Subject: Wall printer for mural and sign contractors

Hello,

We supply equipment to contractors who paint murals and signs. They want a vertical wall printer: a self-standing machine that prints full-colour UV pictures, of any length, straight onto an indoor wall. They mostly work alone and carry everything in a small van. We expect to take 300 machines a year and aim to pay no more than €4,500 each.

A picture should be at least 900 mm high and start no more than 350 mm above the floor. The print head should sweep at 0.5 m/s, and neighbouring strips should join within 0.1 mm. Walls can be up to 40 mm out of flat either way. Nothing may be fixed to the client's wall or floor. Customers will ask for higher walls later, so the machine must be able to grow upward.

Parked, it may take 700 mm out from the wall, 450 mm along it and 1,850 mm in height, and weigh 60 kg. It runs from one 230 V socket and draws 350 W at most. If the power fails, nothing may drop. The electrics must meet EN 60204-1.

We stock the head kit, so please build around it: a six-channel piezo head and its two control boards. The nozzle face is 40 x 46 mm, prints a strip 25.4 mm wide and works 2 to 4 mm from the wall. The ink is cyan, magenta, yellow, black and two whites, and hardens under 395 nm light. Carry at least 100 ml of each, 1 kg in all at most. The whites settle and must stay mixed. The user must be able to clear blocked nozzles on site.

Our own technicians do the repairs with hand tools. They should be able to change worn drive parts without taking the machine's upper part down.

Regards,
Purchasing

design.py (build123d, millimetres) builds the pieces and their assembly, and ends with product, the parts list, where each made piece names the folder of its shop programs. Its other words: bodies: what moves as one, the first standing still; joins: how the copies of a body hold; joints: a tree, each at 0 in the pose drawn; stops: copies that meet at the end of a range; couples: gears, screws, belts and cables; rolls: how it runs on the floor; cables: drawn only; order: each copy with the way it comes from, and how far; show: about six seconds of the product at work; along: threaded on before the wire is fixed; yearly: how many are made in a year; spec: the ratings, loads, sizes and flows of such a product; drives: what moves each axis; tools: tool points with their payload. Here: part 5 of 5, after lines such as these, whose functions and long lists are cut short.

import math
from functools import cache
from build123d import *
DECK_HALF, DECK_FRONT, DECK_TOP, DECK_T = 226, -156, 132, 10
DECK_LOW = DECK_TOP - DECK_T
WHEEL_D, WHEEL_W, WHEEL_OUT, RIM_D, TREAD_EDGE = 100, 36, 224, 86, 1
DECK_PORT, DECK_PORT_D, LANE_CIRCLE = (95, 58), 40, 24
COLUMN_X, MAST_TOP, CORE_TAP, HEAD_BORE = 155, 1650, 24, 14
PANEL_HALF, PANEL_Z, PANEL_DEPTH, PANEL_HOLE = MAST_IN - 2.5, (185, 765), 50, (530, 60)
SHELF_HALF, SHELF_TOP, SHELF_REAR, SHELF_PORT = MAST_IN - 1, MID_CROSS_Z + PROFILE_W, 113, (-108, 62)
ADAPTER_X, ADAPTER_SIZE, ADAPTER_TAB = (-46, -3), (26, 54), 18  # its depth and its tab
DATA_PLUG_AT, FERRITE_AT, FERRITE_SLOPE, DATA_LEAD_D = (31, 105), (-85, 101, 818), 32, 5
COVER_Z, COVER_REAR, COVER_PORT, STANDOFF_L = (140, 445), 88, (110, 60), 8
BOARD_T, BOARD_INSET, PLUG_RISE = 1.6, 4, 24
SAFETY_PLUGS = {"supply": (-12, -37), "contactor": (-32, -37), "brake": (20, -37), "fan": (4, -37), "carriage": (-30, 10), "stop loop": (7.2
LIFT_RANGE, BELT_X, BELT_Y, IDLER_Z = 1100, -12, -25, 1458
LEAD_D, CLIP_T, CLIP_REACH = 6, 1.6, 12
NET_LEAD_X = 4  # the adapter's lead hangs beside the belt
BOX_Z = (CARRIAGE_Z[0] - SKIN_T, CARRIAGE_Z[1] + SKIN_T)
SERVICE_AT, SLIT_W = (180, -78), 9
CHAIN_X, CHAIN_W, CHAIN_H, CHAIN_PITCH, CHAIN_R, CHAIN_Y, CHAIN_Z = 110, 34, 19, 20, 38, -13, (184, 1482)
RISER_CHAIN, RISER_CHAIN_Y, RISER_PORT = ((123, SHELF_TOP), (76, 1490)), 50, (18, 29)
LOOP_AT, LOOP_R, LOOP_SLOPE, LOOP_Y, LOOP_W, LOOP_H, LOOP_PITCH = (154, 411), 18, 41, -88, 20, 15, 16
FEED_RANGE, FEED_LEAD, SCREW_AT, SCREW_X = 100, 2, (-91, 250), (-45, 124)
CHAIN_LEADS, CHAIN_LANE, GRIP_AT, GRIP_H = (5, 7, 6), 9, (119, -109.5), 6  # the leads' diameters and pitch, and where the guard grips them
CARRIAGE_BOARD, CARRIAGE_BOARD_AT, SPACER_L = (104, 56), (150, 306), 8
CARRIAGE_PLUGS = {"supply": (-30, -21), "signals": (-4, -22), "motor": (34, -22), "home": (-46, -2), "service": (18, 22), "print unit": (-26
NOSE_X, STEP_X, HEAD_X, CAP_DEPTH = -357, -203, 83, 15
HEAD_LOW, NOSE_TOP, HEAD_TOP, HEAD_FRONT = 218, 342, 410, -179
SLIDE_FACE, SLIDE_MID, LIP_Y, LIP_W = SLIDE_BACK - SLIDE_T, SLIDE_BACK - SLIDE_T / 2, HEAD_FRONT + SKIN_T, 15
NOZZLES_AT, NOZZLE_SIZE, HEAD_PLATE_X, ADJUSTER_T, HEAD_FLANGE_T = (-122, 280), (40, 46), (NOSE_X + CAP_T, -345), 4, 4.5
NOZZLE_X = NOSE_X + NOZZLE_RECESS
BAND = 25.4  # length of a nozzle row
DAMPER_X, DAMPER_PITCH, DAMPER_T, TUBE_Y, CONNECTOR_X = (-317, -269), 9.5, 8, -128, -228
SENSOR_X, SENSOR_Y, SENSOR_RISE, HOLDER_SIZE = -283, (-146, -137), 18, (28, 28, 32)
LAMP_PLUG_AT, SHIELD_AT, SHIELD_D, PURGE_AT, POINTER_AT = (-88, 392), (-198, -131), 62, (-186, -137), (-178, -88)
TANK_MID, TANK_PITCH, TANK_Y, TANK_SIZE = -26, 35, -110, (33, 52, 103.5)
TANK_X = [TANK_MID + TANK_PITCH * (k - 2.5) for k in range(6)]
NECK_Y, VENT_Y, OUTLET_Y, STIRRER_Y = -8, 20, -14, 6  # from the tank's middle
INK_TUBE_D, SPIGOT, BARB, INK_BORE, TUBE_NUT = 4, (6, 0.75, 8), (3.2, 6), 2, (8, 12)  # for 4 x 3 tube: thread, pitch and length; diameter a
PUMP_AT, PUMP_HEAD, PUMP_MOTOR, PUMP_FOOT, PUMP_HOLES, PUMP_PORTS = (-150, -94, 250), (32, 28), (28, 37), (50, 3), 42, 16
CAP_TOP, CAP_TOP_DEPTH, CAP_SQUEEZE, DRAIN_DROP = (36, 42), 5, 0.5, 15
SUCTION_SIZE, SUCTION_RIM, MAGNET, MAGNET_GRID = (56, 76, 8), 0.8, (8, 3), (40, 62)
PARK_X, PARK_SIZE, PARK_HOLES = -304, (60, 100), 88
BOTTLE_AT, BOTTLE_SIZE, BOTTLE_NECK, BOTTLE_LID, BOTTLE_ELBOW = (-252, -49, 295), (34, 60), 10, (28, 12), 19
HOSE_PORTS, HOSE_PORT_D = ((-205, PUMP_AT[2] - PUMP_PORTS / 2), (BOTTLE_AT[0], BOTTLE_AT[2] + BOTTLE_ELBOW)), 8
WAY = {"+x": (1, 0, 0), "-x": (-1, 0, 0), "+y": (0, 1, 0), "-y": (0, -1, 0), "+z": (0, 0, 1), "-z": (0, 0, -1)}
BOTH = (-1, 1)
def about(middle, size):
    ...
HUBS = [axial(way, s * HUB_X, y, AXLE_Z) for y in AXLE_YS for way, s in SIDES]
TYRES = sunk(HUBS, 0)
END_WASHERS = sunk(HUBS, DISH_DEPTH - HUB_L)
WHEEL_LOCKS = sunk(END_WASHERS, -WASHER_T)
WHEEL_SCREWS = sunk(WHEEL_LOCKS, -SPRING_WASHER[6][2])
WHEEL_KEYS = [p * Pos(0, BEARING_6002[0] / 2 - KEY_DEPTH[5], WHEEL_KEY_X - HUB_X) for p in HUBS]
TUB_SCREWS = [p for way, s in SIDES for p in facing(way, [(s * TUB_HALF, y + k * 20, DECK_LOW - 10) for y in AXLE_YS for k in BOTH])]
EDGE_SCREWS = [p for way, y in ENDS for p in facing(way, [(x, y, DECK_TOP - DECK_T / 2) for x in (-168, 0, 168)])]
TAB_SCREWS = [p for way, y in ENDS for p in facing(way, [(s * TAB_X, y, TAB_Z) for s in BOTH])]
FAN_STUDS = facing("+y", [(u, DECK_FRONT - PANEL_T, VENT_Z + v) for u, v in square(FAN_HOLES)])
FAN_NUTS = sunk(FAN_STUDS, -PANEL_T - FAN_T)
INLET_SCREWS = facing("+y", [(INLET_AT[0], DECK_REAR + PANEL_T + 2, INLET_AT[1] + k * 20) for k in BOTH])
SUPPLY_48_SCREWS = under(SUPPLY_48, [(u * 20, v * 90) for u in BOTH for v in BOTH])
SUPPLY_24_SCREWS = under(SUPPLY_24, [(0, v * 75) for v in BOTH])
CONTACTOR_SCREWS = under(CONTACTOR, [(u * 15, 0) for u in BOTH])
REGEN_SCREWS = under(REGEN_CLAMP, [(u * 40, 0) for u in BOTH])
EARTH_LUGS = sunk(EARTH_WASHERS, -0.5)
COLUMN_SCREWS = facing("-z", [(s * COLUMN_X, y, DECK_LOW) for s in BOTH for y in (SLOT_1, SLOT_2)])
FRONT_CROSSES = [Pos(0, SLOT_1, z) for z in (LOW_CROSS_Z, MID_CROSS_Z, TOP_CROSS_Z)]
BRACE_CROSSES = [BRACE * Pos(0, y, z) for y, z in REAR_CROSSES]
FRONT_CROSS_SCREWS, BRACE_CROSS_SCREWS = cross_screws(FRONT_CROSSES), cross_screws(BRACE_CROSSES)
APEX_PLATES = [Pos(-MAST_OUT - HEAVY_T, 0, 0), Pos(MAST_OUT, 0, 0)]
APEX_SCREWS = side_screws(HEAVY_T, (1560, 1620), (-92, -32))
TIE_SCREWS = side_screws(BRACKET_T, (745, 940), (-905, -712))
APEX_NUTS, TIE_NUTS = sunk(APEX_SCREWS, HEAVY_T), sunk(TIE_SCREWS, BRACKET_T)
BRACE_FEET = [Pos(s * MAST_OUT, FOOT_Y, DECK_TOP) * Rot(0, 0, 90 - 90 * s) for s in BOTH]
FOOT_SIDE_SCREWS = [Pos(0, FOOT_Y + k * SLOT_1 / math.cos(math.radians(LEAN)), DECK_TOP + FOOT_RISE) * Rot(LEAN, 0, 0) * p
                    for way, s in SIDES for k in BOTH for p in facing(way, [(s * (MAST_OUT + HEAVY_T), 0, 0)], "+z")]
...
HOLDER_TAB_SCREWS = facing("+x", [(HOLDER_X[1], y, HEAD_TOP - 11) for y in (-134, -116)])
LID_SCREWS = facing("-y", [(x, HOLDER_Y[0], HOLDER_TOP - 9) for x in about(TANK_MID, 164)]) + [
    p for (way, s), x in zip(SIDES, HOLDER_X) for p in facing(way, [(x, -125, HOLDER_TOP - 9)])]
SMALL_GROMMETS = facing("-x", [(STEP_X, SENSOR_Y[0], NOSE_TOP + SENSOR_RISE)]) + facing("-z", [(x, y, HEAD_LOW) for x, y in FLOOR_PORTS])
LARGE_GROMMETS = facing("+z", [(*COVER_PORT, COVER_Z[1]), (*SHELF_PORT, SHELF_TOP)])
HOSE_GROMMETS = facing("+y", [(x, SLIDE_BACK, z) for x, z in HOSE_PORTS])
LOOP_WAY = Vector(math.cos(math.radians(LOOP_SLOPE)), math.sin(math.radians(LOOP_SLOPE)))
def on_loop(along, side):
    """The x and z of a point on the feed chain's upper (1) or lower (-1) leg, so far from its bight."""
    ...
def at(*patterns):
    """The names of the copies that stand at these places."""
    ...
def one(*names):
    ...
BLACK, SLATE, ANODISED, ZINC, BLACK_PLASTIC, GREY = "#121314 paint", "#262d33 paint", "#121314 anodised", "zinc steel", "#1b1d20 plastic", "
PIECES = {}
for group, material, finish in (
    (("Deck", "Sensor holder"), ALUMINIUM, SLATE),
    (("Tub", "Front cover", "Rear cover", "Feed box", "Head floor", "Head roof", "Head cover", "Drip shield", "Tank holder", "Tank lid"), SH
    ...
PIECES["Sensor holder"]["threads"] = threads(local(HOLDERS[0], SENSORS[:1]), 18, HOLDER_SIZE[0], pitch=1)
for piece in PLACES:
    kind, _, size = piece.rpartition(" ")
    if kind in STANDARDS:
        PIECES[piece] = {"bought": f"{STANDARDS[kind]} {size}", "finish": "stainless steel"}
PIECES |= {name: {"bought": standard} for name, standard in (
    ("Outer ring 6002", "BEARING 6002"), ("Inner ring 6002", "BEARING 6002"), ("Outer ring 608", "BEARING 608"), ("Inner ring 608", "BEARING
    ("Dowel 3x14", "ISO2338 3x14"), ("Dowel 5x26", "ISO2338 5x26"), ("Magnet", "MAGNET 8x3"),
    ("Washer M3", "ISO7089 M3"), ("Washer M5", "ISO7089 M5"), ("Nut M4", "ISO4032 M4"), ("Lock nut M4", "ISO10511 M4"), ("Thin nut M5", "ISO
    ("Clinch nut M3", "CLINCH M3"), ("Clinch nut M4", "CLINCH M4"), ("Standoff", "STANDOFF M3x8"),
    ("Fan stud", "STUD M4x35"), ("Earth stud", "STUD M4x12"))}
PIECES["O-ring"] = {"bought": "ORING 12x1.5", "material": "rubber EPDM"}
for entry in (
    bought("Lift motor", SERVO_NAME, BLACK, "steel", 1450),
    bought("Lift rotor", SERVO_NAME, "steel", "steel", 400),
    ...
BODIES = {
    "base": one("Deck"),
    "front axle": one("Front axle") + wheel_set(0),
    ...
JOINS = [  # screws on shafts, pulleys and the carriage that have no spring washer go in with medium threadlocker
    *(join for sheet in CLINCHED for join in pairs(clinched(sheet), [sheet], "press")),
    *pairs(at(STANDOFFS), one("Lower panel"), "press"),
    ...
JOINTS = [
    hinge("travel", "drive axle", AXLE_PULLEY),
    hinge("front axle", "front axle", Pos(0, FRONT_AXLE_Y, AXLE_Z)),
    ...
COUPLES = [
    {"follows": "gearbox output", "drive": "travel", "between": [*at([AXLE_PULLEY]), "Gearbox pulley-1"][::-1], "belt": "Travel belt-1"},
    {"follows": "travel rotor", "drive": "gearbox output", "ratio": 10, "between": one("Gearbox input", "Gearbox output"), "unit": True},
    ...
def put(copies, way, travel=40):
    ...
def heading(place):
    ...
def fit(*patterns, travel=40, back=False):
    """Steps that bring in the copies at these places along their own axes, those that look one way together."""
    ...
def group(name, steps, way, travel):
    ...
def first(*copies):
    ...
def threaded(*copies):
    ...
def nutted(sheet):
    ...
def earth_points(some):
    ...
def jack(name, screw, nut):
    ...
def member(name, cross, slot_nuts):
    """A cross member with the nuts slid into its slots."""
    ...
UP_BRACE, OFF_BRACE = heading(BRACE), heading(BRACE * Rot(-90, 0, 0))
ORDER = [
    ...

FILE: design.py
    # mast
    *group("front frame", [
        first("Left column-1"),
        put(one("Rail nut strip"), "+z", 1500),
        put(at(TIE_NUTS[:2], APEX_NUTS[:2]), "+z", 950),
        *member("low member", FRONT_CROSSES[0], (PANEL_NUTS[:2], SWITCH_PLATE_NUTS[:1])),
        *member("middle member", FRONT_CROSSES[1], (PANEL_NUTS[2:], SHELF_NUTS, CLIP_NUTS[1:2], CLIP_NUTS[4:])),
        *member("top member", FRONT_CROSSES[2], (LEDGE_NUTS, SWITCH_PLATE_NUTS[1:], CLIP_NUTS[:1])),
        put(one("Right column"), "+x"),
        put(at(TIE_NUTS[4:6], APEX_NUTS[4:6], BRACKET_NUTS, CLIP_NUTS[2:4]), "+z", 1500),
        *fit(FRONT_CROSS_SCREWS, travel=60),
        put(at(JOINERS), "+z", 130), *fit(JOINER_SCREWS),
        put(one("Lift rail"), "-y"), *fit(RAIL_SCREWS),
    ], "+z", 40),
    *fit(COLUMN_SCREWS),
    *group("shelf", [*nutted("Shelf-1"), *fit(LARGE_GROMMETS[1:], travel=10)], "+y", 80), *fit(SHELF_SCREWS),
    *group("brace frame", [
        first("Left brace-1"), put(at(TIE_NUTS[2:4], APEX_NUTS[2:4], MIDDLE_NUTS[2:], FOOT_NUTS[:2]), UP_BRACE, 1550),
        put(at(BRACE_CROSSES), OFF_BRACE, 80), put(at(ADAPTER_NUT), "+x", 220),
        put(one("Right brace"), "+x"), put(at(TIE_NUTS[6:], APEX_NUTS[6:], MIDDLE_NUTS[:2], FOOT_NUTS[2:]), UP_BRACE, 1550),
        *fit(BRACE_CROSS_SCREWS, travel=60),
        put(one("Middle plate"), [-v for v in OFF_BRACE], 60),
        *({"put": at(pair), "path": [[14 * v for v in heading(pair[0])], [-260 * v for v in UP_BRACE]]} for pair in (MIDDLE_SCREWS[:2], MIDDLE_SCREWS[2:])),
    ], "+y", 300),
    put(at(BRACE_FEET[:1], APEX_PLATES[:1]), "-x"), put(at(BRACE_FEET[1:], APEX_PLATES[1:]), "+x"),
    *fit(FOOT_DECK_SCREWS, FOOT_SIDE_SCREWS, APEX_SCREWS, travel=12),
    *group("left tie", [first("Left tie plate-1"), put(one("Key switch"), "-x"), *fit(SWITCH_NUTS[1:])], "-x", 60),
    *group("right tie", [first("Right tie plate-1"), put(one("Stop button", "Socket panel"), "+x", 50), *fit(SWITCH_NUTS[:1], SOCKET_SCREWS)], "+x", 60),
    *fit(TIE_SCREWS),
    put(one("Adapter"), OFF_BRACE), *fit(ADAPTER_SCREW), put(one("Ferrite", "Data plug"), "+z", 10),
    *fit(SWITCH_PLATES), *fit(SWITCH_PLATE_SCREWS), *fit(SWITCHES[:2]), *fit(SWITCH_SCREWS[:4]), *fit(CLIPS), *fit(CLIP_SCREWS),
    *group("chain bracket", nutted("Chain bracket-1"), "-x", 40), put(one("Riser bracket"), "-x"), *fit(BRACKET_SCREWS, travel=14),
    threaded("Riser chain-1"), *fit(RISER_TOP_SCREWS, RISER_FOOT_SCREWS, travel=12), {"put": at(RISER_TOP_NUTS), "path": [[0, 8, 0], [0, 0, 40]]},
    # the carriage is built on the bench and let down the rail onto its buffer
    *group("carriage", [
        first("Riser-1"), *fit(RISER_DOWELS), put(at(LIFT_BLOCKS), "+y"), *fit(RISER_LOCKS), *fit(RISER_SCREWS),
        put(one("Carriage plate"), "-y"), *fit(CARRIAGE_LOCKS), *fit(CARRIAGE_SCREWS), put(one("Striker"), "+y"), *fit(STRIKER_SCREWS),
        put(one("Feed rail"), "-y"), *fit(FEED_RAIL_SCREWS), *fit(STOP_WASHERS[:1]), *fit(STOP_SCREWS[:1]),
        put(at(FEED_BLOCKS), "-x", 260), *fit(STOP_WASHERS[1:]), *fit(STOP_SCREWS[1:]),
        *fit(SWITCHES[2:]), *fit(SWITCH_SCREWS[4:]),
        *group("feed drive", [
            first("Thrust block-1"), put(at(THRUST_OUTER, THRUST_INNER), "+x", 12), *fit(KEEPERS), *fit(KEEPER_SCREWS),
            *group("lead screw", [first("Feed screw-1", "Feed nut-1"), put(at(COLLARS[:1]), "+x", 60), put(at(THRUST_SPACER), "+x", 60)], "-x", 60),
            put(at(COLLARS[1:]), "+x"), put(one("Coupling"), "+x"),
            *group("feed motor", [first("Feed motor plate-1"), put(one("Feed motor", "Feed rotor"), "+x"), *fit(FEED_MOTOR_SCREWS)], "+x", 40),
        ], "-y", 70),
        *fit(THRUST_SCREWS, FEED_PLATE_SCREWS), put(one("Coupling guard"), "-y", 60), *fit(GUARD_SCREWS),
        *fit(CARRIAGE_SPACERS), put(one("Carriage board"), "-y"), *fit(CARRIAGE_BOARD_SCREWS),
    ], "+z", 1500),
    *group("idler", [
        first("Idler axle-1"),
        *group("idler wheel", [first("Idler-1"), put(at(IDLER_OUTER[:1], IDLER_INNER[:1]), "-x", 12), put(at(IDLER_SPACERS[2:]), "+x", 20),
                               put(at(IDLER_OUTER[1:], IDLER_INNER[1:]), "+x", 12)], "-x", 60),
        *fit(IDLER_SPACERS[:2]), put(at(CHEEKS[:1]), "-x"), put(at(CHEEKS[1:]), "+x"), put(one("Nip guard"), "-z"), *fit(NIP_SCREWS),
        *(step for k, pair in enumerate(zip(JACK_SCREWS, JACK_NUTS), 1) for step in jack(f"jack {k}", *pair)),
    ], "-y", 80),
    *group("upper buffer", [first("Buffer plate-1"), *fit(BUFFERS[1:])], "-y", 80),
    *fit(CHEEK_SCREWS, BUFFER_PLATE_SCREWS), threaded("Lift belt-1"),
    put(one("Idler guard"), "+z", 80), *fit(IDLER_GUARD_SCREWS),
    put(one("Clamp pad"), "-x", 70), put(at(CLAMPS), "-x", 70), *fit(CLAMP_SCREWS),
    # the base is closed
    *group("tub", [*nutted("Tub-1"), *earth_points(slice(0, 3)), put(one("Drive supply", "Logic supply", "Contactor", "Regen clamp"), "+z", 110),
                   *fit(SUPPLY_48_SCREWS, SUPPLY_24_SCREWS, CONTACTOR_SCREWS, REGEN_SCREWS)], "-z", 120),
    *fit(TUB_SCREWS),
    *group("front cover", [first("Front cover-1"), *earth_points(slice(4, 5)), *fit(FAN_STUDS, back=True), put(one("Fan"), "+y"), *fit(FAN_NUTS)], "-y", 50),
    *group("rear cover", [*nutted("Rear cover-1"), *earth_points(slice(3, 4)), put(one("Inlet"), "+y", 50), *fit(INLET_SCREWS)], "+y", 50),
    *fit(EDGE_SCREWS, TAB_SCREWS),
    put(at(WHEEL_KEYS), "+z", 10),
    *(step for k, (hub, tyre) in enumerate(zip(HUBS, TYRES), 1) for step in group(f"wheel {k}", [first(*at([hub])), {"put": at([tyre]), "in_place": "poured"}], heading(hub), 60)),
    *fit(END_WASHERS), *fit(WHEEL_LOCKS), *fit(WHEEL_SCREWS),
    # drives and boards, from behind
    *group("panel", [*nutted("Lower panel-1"), *fit(STANDOFFS, travel=12, back=True), put(one("Servo drive", "Stepper drive", "Main board", "Safety board"), "+y", 60), *fit(GEAR_SCREWS)], "+y", 220),
    *fit(PANEL_SCREWS),
    *group("cover", [first("Drive cover-1"), *fit(LARGE_GROMMETS[:1], travel=10)], "+y", 220), *fit(COVER_SCREWS, travel=12),
    # print unit
    *group("slide", [
        first("Slide plate-1"), *fit(HOSE_GROMMETS, travel=10), put(one("Nut block"), "-y"), put(one("Home flag"), "+y"), *fit(NUT_BLOCK_SCREWS, FLAG_SCREWS),
        *group("head", [first("Head plate-1"), *fit(PIVOT), put(one("Adjusting plate"), "+x"), *fit(ADJUSTER_WASHERS), *fit(ADJUSTER_SCREWS),
                        put(one("Piezo head"), "+x"), *fit(PIEZO_SCREWS), put(at(DAMPERS), "+x", 15)], "-y", 120),
        *fit(HEAD_PLATE_SCREWS, TRIM_SCREWS), put(one("Ink pump"), "-y"), *fit(PUMP_SCREWS),
        put(one("Damper housing"), "+x", 50), put(one("Tube connector"), "-y", 70), *fit(HOUSING_SCREWS, CONNECTOR_SCREWS),
        *fit(HEAD_SPACERS), put(one("Head board"), "-y"), *fit(HEAD_BOARD_SCREWS),
    ], "-x", 130),
    *fit(SLIDE_LOCKS, travel=20), *fit(SLIDE_SCREWS, NUT_SCREWS, travel=20),
    *group("floor", [*nutted("Head floor-1"), *fit(SMALL_GROMMETS[1:], travel=10), put(at(LAMPS[1:], HOLDERS[1:]), "-z"), *fit(LAMP_SCREWS[2:], HOLDER_SCREWS[2:]),
                     put(at(SENSORS[1:]), "-x", 80), *fit(SENSOR_NUTS[1:], SENSOR_SCREWS[1:]), *fit(SENSOR_PLUGS[1:], travel=12)], "-y", 130),
    *fit(FLOOR_SCREWS, travel=8),
    *group("roof", [
        *nutted("Head roof-1"), *fit(SMALL_GROMMETS[:1], BLANKING_SCREW, travel=10), put(at([LAMP_PLUG]), "-x", 12), *fit(SOCKET_NUTS[1:2], travel=10),
        *group("upper sensor", [first(*at(HOLDERS[:1])), put(at(SENSORS[:1]), "-x", 80), *fit(SENSOR_NUTS[:1], SENSOR_SCREWS[:1]), *fit(SENSOR_PLUGS[:1], travel=12)], "+z", 80),
        put(at(LAMPS[:1]), "+z", 80), *fit(LAMP_SCREWS[:2], HOLDER_SCREWS[:2]),
        put(one("Drip shield"), "+z"), *fit(SHIELD_SCREWS), put(one("Purge button"), "+z"), *fit(SOCKET_NUTS[2:]), put(one("Pointer"), "+z"),
    ], "+z", 60),
    *fit(ROOF_SCREWS),
    put(one("Tank holder"), "+z"), *fit(HOLDER_FOOT_SCREWS, HOLDER_TAB_SCREWS, travel=10),
    *group("first white", [first("White tank-1"), put(at(O_RINGS[:1]), "-z", 20), put(at(STIRRERS[:1], PADDLES[:1]), "-z", 60)], "+z", 150),
    *group("second white", [first("White tank-2"), put(at(O_RINGS[1:]), "-z", 20), put(at(STIRRERS[1:], PADDLES[1:]), "-z", 60)], "+z", 150),

    *fit(TANKS[:4], travel=130), *fit(TUBE_NUTS, travel=20),
    *group("lid", nutted("Tank lid-1"), "+z", 130), *fit(LID_SCREWS), *fit(TANK_VENTS, TANK_CAPS),
    put(one("Nose cap"), "-x"), *fit(CAP_SCREWS),
    put(one("Head cover"), "-y"), *fit(LOW_FACE_SCREWS, HIGH_FACE_SCREWS),
    put(one("Purge bracket"), "+y", 20), *fit(PARK_SCREWS, travel=20), put(one("Waste bottle"), "-z", 20), put(one("Bottle lid"), "+z", 20),
    *group("suction cap", [first("Suction cap-1"), put(at(MAGNETS) + one("Cap top"), "-y", 20)], "+y", 20),
    # feed box and chains
    *group("feed box", [*nutted("Feed box-1"), put(at([SERVICE_SOCKET]), "+z"), *fit(SOCKET_NUTS[:1], travel=10)], "+x", 245),
    *fit(BOX_SCREWS, travel=10),
    threaded("Lift chain-1", "Lift chain end-1"), threaded("Feed chain-1", "Feed chain end-1"),
    *fit(CHAIN_TOP_SCREWS, CHAIN_END_SCREWS, LOOP_FOOT_SCREWS, LOOP_END_SCREWS, travel=10),
]


def cable(d, *legs, finish="black rubber", sweep=30):
    """legs: a body's name, then the corners that it carries; each corner is rounded over sweep at most."""
    points, body = [], "base"
    for leg in legs:
        if isinstance(leg, str):
            body = leg
        else:
            points.append((body, Vector(*leg)))
    through = []
    for k, ((near, a), (far, b)) in enumerate(zip(points, points[1:])):
        way, rounding = (b - a).normalized(), min(0.45 * (b - a).length, sweep)
        through += [[near, list(a + way * rounding * (k > 0)), list(way)], [far, list(b - way * rounding * (k < len(points) - 2)), list(way)]]
    return {"d": d, "finish": finish, "through": through}


def through_deck(k, drop=10):
    """One of eight lanes up through the deck's port."""
    x, y = (c + LANE_CIRCLE / 2 * f(math.radians(45 * k)) for c, f in zip(DECK_PORT, (math.cos, math.sin)))
    return (x, y, DECK_LOW - drop), (x, y, DECK_TOP + 10)


def earth_lug(k):
    """The last two corners of a wire that is crimped in a lug."""
    return [tuple((EARTH_LUGS[k] * Pos(0, reach, 2.2)).position) for reach in (30, 9)]


def through_clip(k):
    return [tuple((CLIPS[k] * Pos(CLIP_REACH, s * 16, CLIP_T + LEAD_D / 2)).position) for s in BOTH[::-1]]


def to_carriage(k, start, end, finish):
    """Lane k (-1, 0 or 1) out of the drive cover, up the riser chain, over, down the hanging chain into the feed box, and through its grip on the coupling guard."""
    (foot_x, foot_z), (top_x, top_z), x, y = *RISER_CHAIN, CHAIN_X + CHAIN_LANE * k, RISER_CHAIN_Y + 8 * k
    grip = [(GRIP_AT[0] + CHAIN_LANE * k, GRIP_AT[1], z) for z in about(SCREW_AT[1], 28)]
    bend = [(x, CHAIN_Y - CHAIN_R + CHAIN_R * math.cos(a), CHAIN_Z[0] - CHAIN_R * math.sin(a)) for a in (math.radians(30 * n) for n in range(7))]
    return cable(CHAIN_LEADS[k + 1], *start, (COVER_PORT[0] + 7 * k, COVER_PORT[1], COVER_Z[1] - 8), (COVER_PORT[0] + 7 * k, COVER_PORT[1], COVER_Z[1] + 15), (foot_x, y, foot_z - 90), (foot_x, y, foot_z),
                 (foot_x + (top_x - foot_x) / 20, y, foot_z + (top_z - foot_z) / 20), (top_x, y, top_z), (80 + 2 * k, 38 + 5 * k, 1516 + 7 * k), (93 + 6 * k, 16, 1523 + 7 * k),
                 (x - 3, -6, 1511 + 5 * k), (x, CHAIN_Y - 1, CHAIN_Z[1]), (x, CHAIN_Y, CHAIN_Z[1] - 40), "carriage", *bend, (x, CHAIN_END_Y, BOX_Z[0] + 5), *grip, *end, finish=finish)


def over_feed(k):
    """Lane k (-1 or 1) out of the feed box, through the feed chain and into the print unit."""
    y = LOOP_Y + 3.4 * k
    bend = [Vector(*LOOP_AT) + (LOOP_WAY * LOOP_R).rotate(Axis.Z, turn) for turn in (-90, -54, -18, 18, 54, 90)]
    way = [(102, 322), (102, 337), on_loop(-72, -1), *((p.X, p.Y) for p in bend)]
    return [*((x, y, z) for x, z in way), "print unit", *((x, y, z) for x, z in (on_loop(-70, 1), (HEAD_X - 3, 373)))]


def into(board, plugs, name, rise):
    """The last two corners of a lead that drops into one of a board's plugs."""
    return [tuple((board * Pos(*plugs[name], BOARD_T + height)).position) for height in (rise, 1)]


def safety(name, rise=PLUG_RISE):
    return into(SAFETY_PLACE, SAFETY_PLUGS, name, rise)


def on_carriage(name, rise=PLUG_RISE):
    return into(CARRIAGE_BOARD_PLACE, CARRIAGE_PLUGS, name, rise)


def ink_tube(k):
    x, y, z = TANK_X[k], TANK_Y + OUTLET_Y, DAMPER_Z[k]
    return cable(INK_TUBE_D, "print unit", (x, y, HEAD_TOP - SPIGOT[2]), (x, y, HEAD_TOP - 30), (x - 12, TUBE_Y, z + 40), (x - 55, TUBE_Y, z), (CONNECTOR_X + 10, TUBE_Y, z), (DAMPER_X[1] + 10, TUBE_Y, z),
                 finish=BLACK_PLASTIC)


def hose(start, way, port, k):
    """From a barb behind the nose, through a port in the slide plate, to the pump's inlet (-1) or outlet (1)."""
    x, y, z = PUMP_AT
    return cable(INK_TUBE_D, "print unit", *start, (port[0], y - 2, port[1]), *way, (x - 22, y, z + k * PUMP_PORTS / 2), (x, y, z + k * PUMP_PORTS / 2), finish=BLACK_PLASTIC, sweep=15)


def on_adapter(x, rise):
    return tuple((ADAPTER * Pos(ADAPTER_X[1] - x, 0, ADAPTER_SIZE[1] + rise)).position)


DRAIN = [(PARK_X, PARK_FACE + reach, NOZZLES_AT[1] - DRAIN_DROP) for reach in (SUCTION_SIZE[2], 42)]
HEAD_PARTS = SLIDE_FACE - SPACER_L - BOARD_T - 1  # where leads meet the head board
YELLOW, EARTH = "#d9b820 plastic", "#7fb030 plastic"
# Supply rails
#   Mains 100-240 V, 350 W: inlet (switch, 6.3 A fuse) to both supplies; earth to a stud in the tub and one in the rear cover, and on from the tub to front cover and deck.
#   48 V 7.3 A: drive supply, through the contactor, to the servo drive (lift motor, 10 A rated, 30 A peak) and the stepper drive (travel motor, 4 A).
#     The lift draws about 3 A from it on the way up; on the way down it gives back up to 60 W, which the regen clamp burns.
#   24 V 8.4 A: logic supply to the safety board, where each branch has its fuse: stop loop 1 A, fan 1 A, main board 1 A and, by both chains, head board and ink pump 1.5 A.
#   24 V switched, through two force-guided relays in series: contactor coil and lift brake (0.3 A, through the servo drive's brake output) on 1 A, the carriage board (3.2 A) on 5 A.
#     Each relay hangs on its own contact of the stop button and holds itself; the key feeds both. Only the key's start position pulls them in again, and only if both and the contactor have dropped.
# Drivers and inputs
#   Lift motor, brake and encoder: servo drive. Travel motor and encoder: stepper drive. Both take step and direction from the main board, which reads both limit switches.
#     The servo drive's downward torque is limited to 40 N at the belt, so that the carriage comes down with little more than its weight; the travel is ramped at 0.5 m/s2.
#   Feed motor: the carriage board's A4988, set to 1 A. That board also takes the feed's home switch, and switches lamps (2.5 A) and stirrers by way of the head board's terminal strip.
#     It fuses the lamps at 4 A; motor, stirrers, home switch and service socket at 1.5 A.
#   Piezo head, wall sensors and pointer: head board, which the yellow fibre links to the main board; the laptop plugs into the socket panel or takes the adapter's lead.
#   Ink pump: in series with the purge button, on the head board's terminal strip.
CABLES = [
    cable(5, (102, 183.5, 90), (106, 168, 88), (124, 152, 70), (131, 138, 48.5)),
    cable(5, (78, 183.5, 90), (75, 160, 88), (71, 124, 70)),
    cable(3, (76, 196, 74.5), (76, 196, 45), *earth_lug(0), finish=EARTH),
    cable(3, (84, 200, 74.5), (84, 204, 40), (112, 212, 32), *earth_lug(3), finish=EARTH),
    cable(3, *earth_lug(1)[::-1], (-94, -146, 36), *earth_lug(4), finish=EARTH),
    cable(3, *earth_lug(2)[::-1], (-152, -20, 45), (-152, -34, 100), *earth_lug(5), finish=EARTH),
    cable(5, (-50, -62, 38), (-42, -80, 55), (-20, -88, 72), (60, -108, 101), (78, -124, 98), (87, -125, 75.5)),
    cable(5, (131, -78, 48.5), (126, -90, 66), (108, -108, 72), (104, -122, 70)),
    cable(6, (92, -122, 70), (92, -100, 74), (92, -20, 90), (90, 32, 96), *through_deck(5), (60, 52, 170), (0, 55, 182), (-20, 55, 215)),
    cable(5, (82, -122, 70), (84, -100, 80), (96, -20, 98), (96, 32, 100), *through_deck(6), (98, 52, 180), (100, 58, 224)),
    cable(3, (72, -122, 70), (74, -100, 86), (104, -20, 100), (103, 38, 104), *through_deck(7), (126, 50, 200), (126, 50, 323), (129, 66, 338), *safety("contactor")),
    cable(3, (24, -131, 113), (50, -118, 110), (108, -40, 106), (108, 45, 104), *through_deck(0), (132, 58, 200), (132, 58, 290), (124, 80, 322), (84, 78, 338), *safety("fan")),
    cable(5, (71, -68, 72.5), (71, -57, 92), (90, -20, 106), (114, 30, 93), (108, 57, 100), *through_deck(1), (124, 64, 200), (124, 64, 325), (107, 76, 339), *safety("supply")),
    cable(7, (-83, 17.5, 75), (-75, 9, 82), (-55, 3, 95), (-19, 8, 112), (22, 7, 114), (32, 46, 119), (37, 71, 104), (63, 73, 92), *through_deck(4, 16), (82, 60, 157), (62, 60, 184), (-30, 62, 176), (-55, 58, 215)),
    cable(5, (-123, 17.5, 75), (-120, 0, 85), (-100, -6, 100), (-58, 9, 100), (-20, 14, 105), (15, 11, 105), (30, 28, 108), (27, 62, 104), (40, 78, 110), (60, 80, 102), *through_deck(3, 11), (62, 70, 153), (-60, 70, 165), (-85, 58, 215)),
    cable(6, (-126, 157, 75), (-115, 174, 78), (-93, 178, 90), (20, 172, 95), (70, 130, 100), (92, 88, 96), *through_deck(2, 11), (75, 66, 180), (58, 58, 224)),
    cable(4, (7, 46, 360), (22, 50, 350), (22, 55, 310), (3, 55, 290)),
    cable(4, (7, 46, 350), (28, 55, 342), (30, 58, 310), (40, 58, 295)),
    cable(4, (7, 51.6, 405), (19, 68, 401), *safety("main board", 22)),
    cable(3, *safety("brake", 31)[::-1], (18, 72, 330), (3, 62, 305)),
    cable(3, (53, -8, 158), (53, -2, 146), (53, 11, 146), (45, 45, 146), (30, 78, 200), (20, 78, 350), (7, 51.6, 375)),
    cable(4, (142, 88, 770), (120, 86, 762), (110, 70, 700), (110, 67.5, 465), (110, 67.5, 441), (98, 78, 430), (79, 76, 426), *safety("stop loop")),
    cable(4, (-142, 84, 885), (-125, 82, 878), (-110, 64, 820), (-108, 62, 790), (-90, 68, 755), (60, 88, 750), (142, 90, 764)),
    cable(5, (150, 84, 860), (125, 84, 835), (92, 57, 800), (-70, 58, 800), (-98, 57, 809), (-115, 56, 788), (-80, 52, 700), (95, 52, 500), (110, 52.5, 460), (110, 52.5, 436), (88, 54, 426), (-10, 60, 434), (-33, 58, 426), (-40, 41, 414), finish=GREY),
    cable(DATA_LEAD_D, on_adapter(36, 0), on_adapter(36, 19), (-61, 132, 951), (-80, 100, 938), (-102, 88, 900), (-106, 90, 862), *(tuple((FERRITE * Pos(0, 0, z)).position) for z in (-22, 28)),
          *((DATA_PLUG_AT[0] - back, DATA_PLUG_AT[1], SHELF_TOP + 4) for back in (60, 0)), finish=GREY, sweep=8),
    cable(3, on_adapter(22, 0), on_adapter(22, 18), (10, 165, 952), (75, 150, 921), (108, 140, 921), (117, 118, 934), (119, 92, 932), (128, 84, 900), (150, 84, 895)),
    cable(LEAD_D, on_adapter(8, 0), on_adapter(8, 20), (-4, 136, 946), (2, 118, 942), (NET_LEAD_X, 95, 912), (NET_LEAD_X, 72, 840), *through_clip(4), (NET_LEAD_X, -12, 794), (NET_LEAD_X, -16, 780), (NET_LEAD_X, -6, 730), (NET_LEAD_X - 8, 8, 570),
          (NET_LEAD_X - 8, 20, PANEL_HOLE[0] + 5), (0, 68, PANEL_HOLE[0]), (85, 68, 490), (103.8, 66.2, 465), (103.8, 66.2, 427), (88, 74, 412), (40, 80, 416), (-4, 72, 422), (-14, 41, 422)),
    to_carriage(-1, [(7, 51.6, 410), (30, 70, 406), (87, 70, 404), (101, 60, 417)], [(108, -106, 300), *over_feed(-1), (50, -90, 366), (0, -94, 366), (-61, -94, 372)], YELLOW),
    to_carriage(0, [*safety("carriage", 18)[::-1], (107, 70, 407), (108, 71, 424)], [(120, -102, 276), *on_carriage("supply", 14)], "black rubber"),
    to_carriage(1, [(7, 51.6, 392), (30, 78, 396), (104, 78, 400), (119, 73, 418)], [(134, -104, 277), *on_carriage("signals", 23)], "black rubber"),
    # The upper limit's lead is clipped clear of the carriage, and passes behind the chain, whose bight would lift it
    cable(LEAD_D, (58, -7, 1378), (61, -6, 1396), (50, -6, 1410), (33, -5, 1411), (21, -5, 1400), *through_clip(0), (32, -5, 1245), (44, -5, 1122), (50, -5, 988), (55, -5, 858), *through_clip(1), (76, -4, 730),
          (93, 2, 675), (128, 2, 592), (138, -5, 568), *through_clip(2), (238, -5, 387), (256, -5, 315), (246, -5, 245), *through_clip(3), (135, -6, 142), (106, 6, 142),
          (62, 30, 143), (38, 60, 160), (36, 78, 200), (27, 78, 350), (7, 51.6, 383), sweep=60),
    cable(4, "carriage", (192, -91, 275), (192, -88, 317), (164, -115, 320), (158, -109, 282), *on_carriage("motor", 14)),
    cable(3, "carriage", (83, -63, 326), (93, -71, 326), (92, -90, 329), (100, -98, 315), *on_carriage("home", 20)),
    cable(3, "carriage", (*SERVICE_AT, 335), (191, -86, 316), (188, -108, 313), (170, -109, 326), *on_carriage("service", 19)),
    cable(5, "carriage", *on_carriage("print unit", 36)[::-1], (140, -114, 305), (136, -95, 283), (116, -76, 293), *over_feed(1), (50, -84, 358), (0, -90, 354), (-61, -94, 356)),
    *(cable(1, "print unit", (-184, HEAD_PARTS - 4, 340 + 34 * k), (-196, -98, 331 + 3 * k), (-260, -92, 330 + 3 * k), (-310, -88, 320 + 3 * k), (-325, -88 + 2 * k, 298), (-325, -97, 288 - 16 * k),
            finish="white plastic") for k in range(2)),
    cable(4, "print unit", (-246, -108, 360), (-226, -110, 368), (-226, -120, 388), (-250, -122, 398), (-266, -108, 394), (-258, -88, 392), (-237, *LAMP_PLUG_AT)),
    cable(4, "print unit", (-197, *LAMP_PLUG_AT), (-180, -100, 392), (-100, -104, 388), (-66, -98.6, 384)),
    cable(4, "print unit", (-246, -97, 202), (-228, -97, 200), (-215, -97, 212), (-215, -97, 226), (-208, -112, 250), (-170, -116, 290), (-90, -104, 312), (-66, -98.6, 332)),
    cable(4, "print unit", (-208, SENSOR_Y[0], 360), (-195, SENSOR_Y[0], 360), (-165, -125, 350), (-150, -95.6, 321)),
    cable(4, "print unit", (-208, SENSOR_Y[1], 200), (-192, SENSOR_Y[1], 200), (-180, SENSOR_Y[1], 212), (-180, SENSOR_Y[1], 226), (-164, -116, 262), (-135, -95.6, 321)),
    cable(3, "print unit", (*PURGE_AT, 393.2), (-182, -132, 380), (-130, -110, 345), (-120, -95.6, 321)),
    cable(3, "print unit", (*POINTER_AT, 405), (-176, -94, 398), (-160, -100, 380), (-150, HEAD_PARTS, 370)),
    *(cable(3, "print unit", (x, TANK_Y + STIRRER_Y, HEAD_TOP - 30), (x - 6, -104, 368), (-30, -102, 354 - 4 * k), (-61, -94, 346 - 4 * k)) for k, x in enumerate(TANK_X[4:])),
    *map(ink_tube, range(6)),
    cable(3, "print unit", (PUMP_AT[0] + PUMP_HEAD[1] + PUMP_MOTOR[1], *PUMP_AT[1:]), (-66, -96, 254), (-52, -96, 300), (-50, -94, 323), (-61, -94, 332)),
    hose([*DRAIN, (PARK_X, -24, 170), (HOSE_PORTS[0][0] - 30, -30, 170), (HOSE_PORTS[0][0], -42, HOSE_PORTS[0][1])], [], HOSE_PORTS[0], -1),  # its loop lets the cap reach the nozzles
    hose([(BOTTLE_AT[0], BOTTLE_AT[1] - 3, HOSE_PORTS[1][1])], [(-208, -98, 310)], HOSE_PORTS[1], 1),
]

BAND_TURN = math.degrees(BAND / (WHEEL_D / 2))
product = {
    "name": "Vertical wall inkjet printer",
    "yearly": 300,
    "pieces": PIECES,
    "bodies": BODIES,
    "joins": JOINS,
    "joints": JOINTS,
    "couples": COUPLES,
    "stops": [
        {"joint": "lift", "at": 0, "between": ["Striker-1", "Buffer-1"]},
        {"joint": "lift", "at": LIFT_RANGE, "between": ["Striker-1", "Buffer-2"]},
        {"joint": "feed", "at": 0, "between": at(FEED_BLOCKS[1:], STOP_SCREWS[:1])},
        {"joint": "feed", "at": FEED_RANGE, "between": at(FEED_BLOCKS[:1], STOP_SCREWS[1:])},
    ],
    "rolls": {"along": WAY["+y"], "wheels": [["front axle", *at(TYRES[:2])], ["travel", *at(TYRES[2:])]], "driven_by": "travel"},
    "drives": [
        {"joint": "travel", "by": one("Travel motor", "Travel rotor"), "rated": 9, "peak": 11, "speed": 170},
        {"joint": "lift", "by": one("Lift motor", "Lift rotor"), "rated": 180, "peak": 540, "speed": 600, "brake": True},
        {"joint": "feed", "by": one("Feed motor", "Feed rotor"), "rated": 150, "peak": 300, "speed": 20},
        {"joint": "first stirrer", "by": at(STIRRERS[:1], PADDLES[:1]), "rated": 0.02, "peak": 0.06, "speed": 600},
        {"joint": "second stirrer", "by": at(STIRRERS[1:], PADDLES[1:]), "rated": 0.02, "peak": 0.06, "speed": 600},
    ],
    "tools": [{"on": "Piezo head-1", "at": [NOZZLE_X, *NOZZLES_AT], "payload_kg": 1}],  # the ink
    "cables": CABLES,
    "order": ORDER,
    "show": [
        {"move": {"feed": 60, "first stirrer": 360, "second stirrer": 360}, "seconds": 0.8},
        {"move": {"lift": LIFT_RANGE}, "seconds": 2},
        {"move": {"travel": BAND_TURN}, "seconds": 0.5},
        {"move": {"lift": 0, "feed": 50}, "seconds": 2},
        {"move": {"travel": 180, "feed": 0}, "seconds": 0.9},
    ],
    "spec": {
        "grams": 52000, "size": [None, None, MAST_TOP], "volts": 230, "watts": 350,
        "loads": [{"joint": "lift", "newtons": 540}, {"joint": "feed", "newtons": 300}, {"joint": "travel", "newton_metres": 11}],
        "flows": [{"of": "ink", "in": [x, TANK_Y + NECK_Y, HEAD_TOP + TANK_SIZE[2]], "out": [x, TANK_Y + OUTLET_Y, HEAD_TOP - SPIGOT[2]], "bore": 1.5} for x in TANK_X],  # from each filler neck to its tube
    },
}
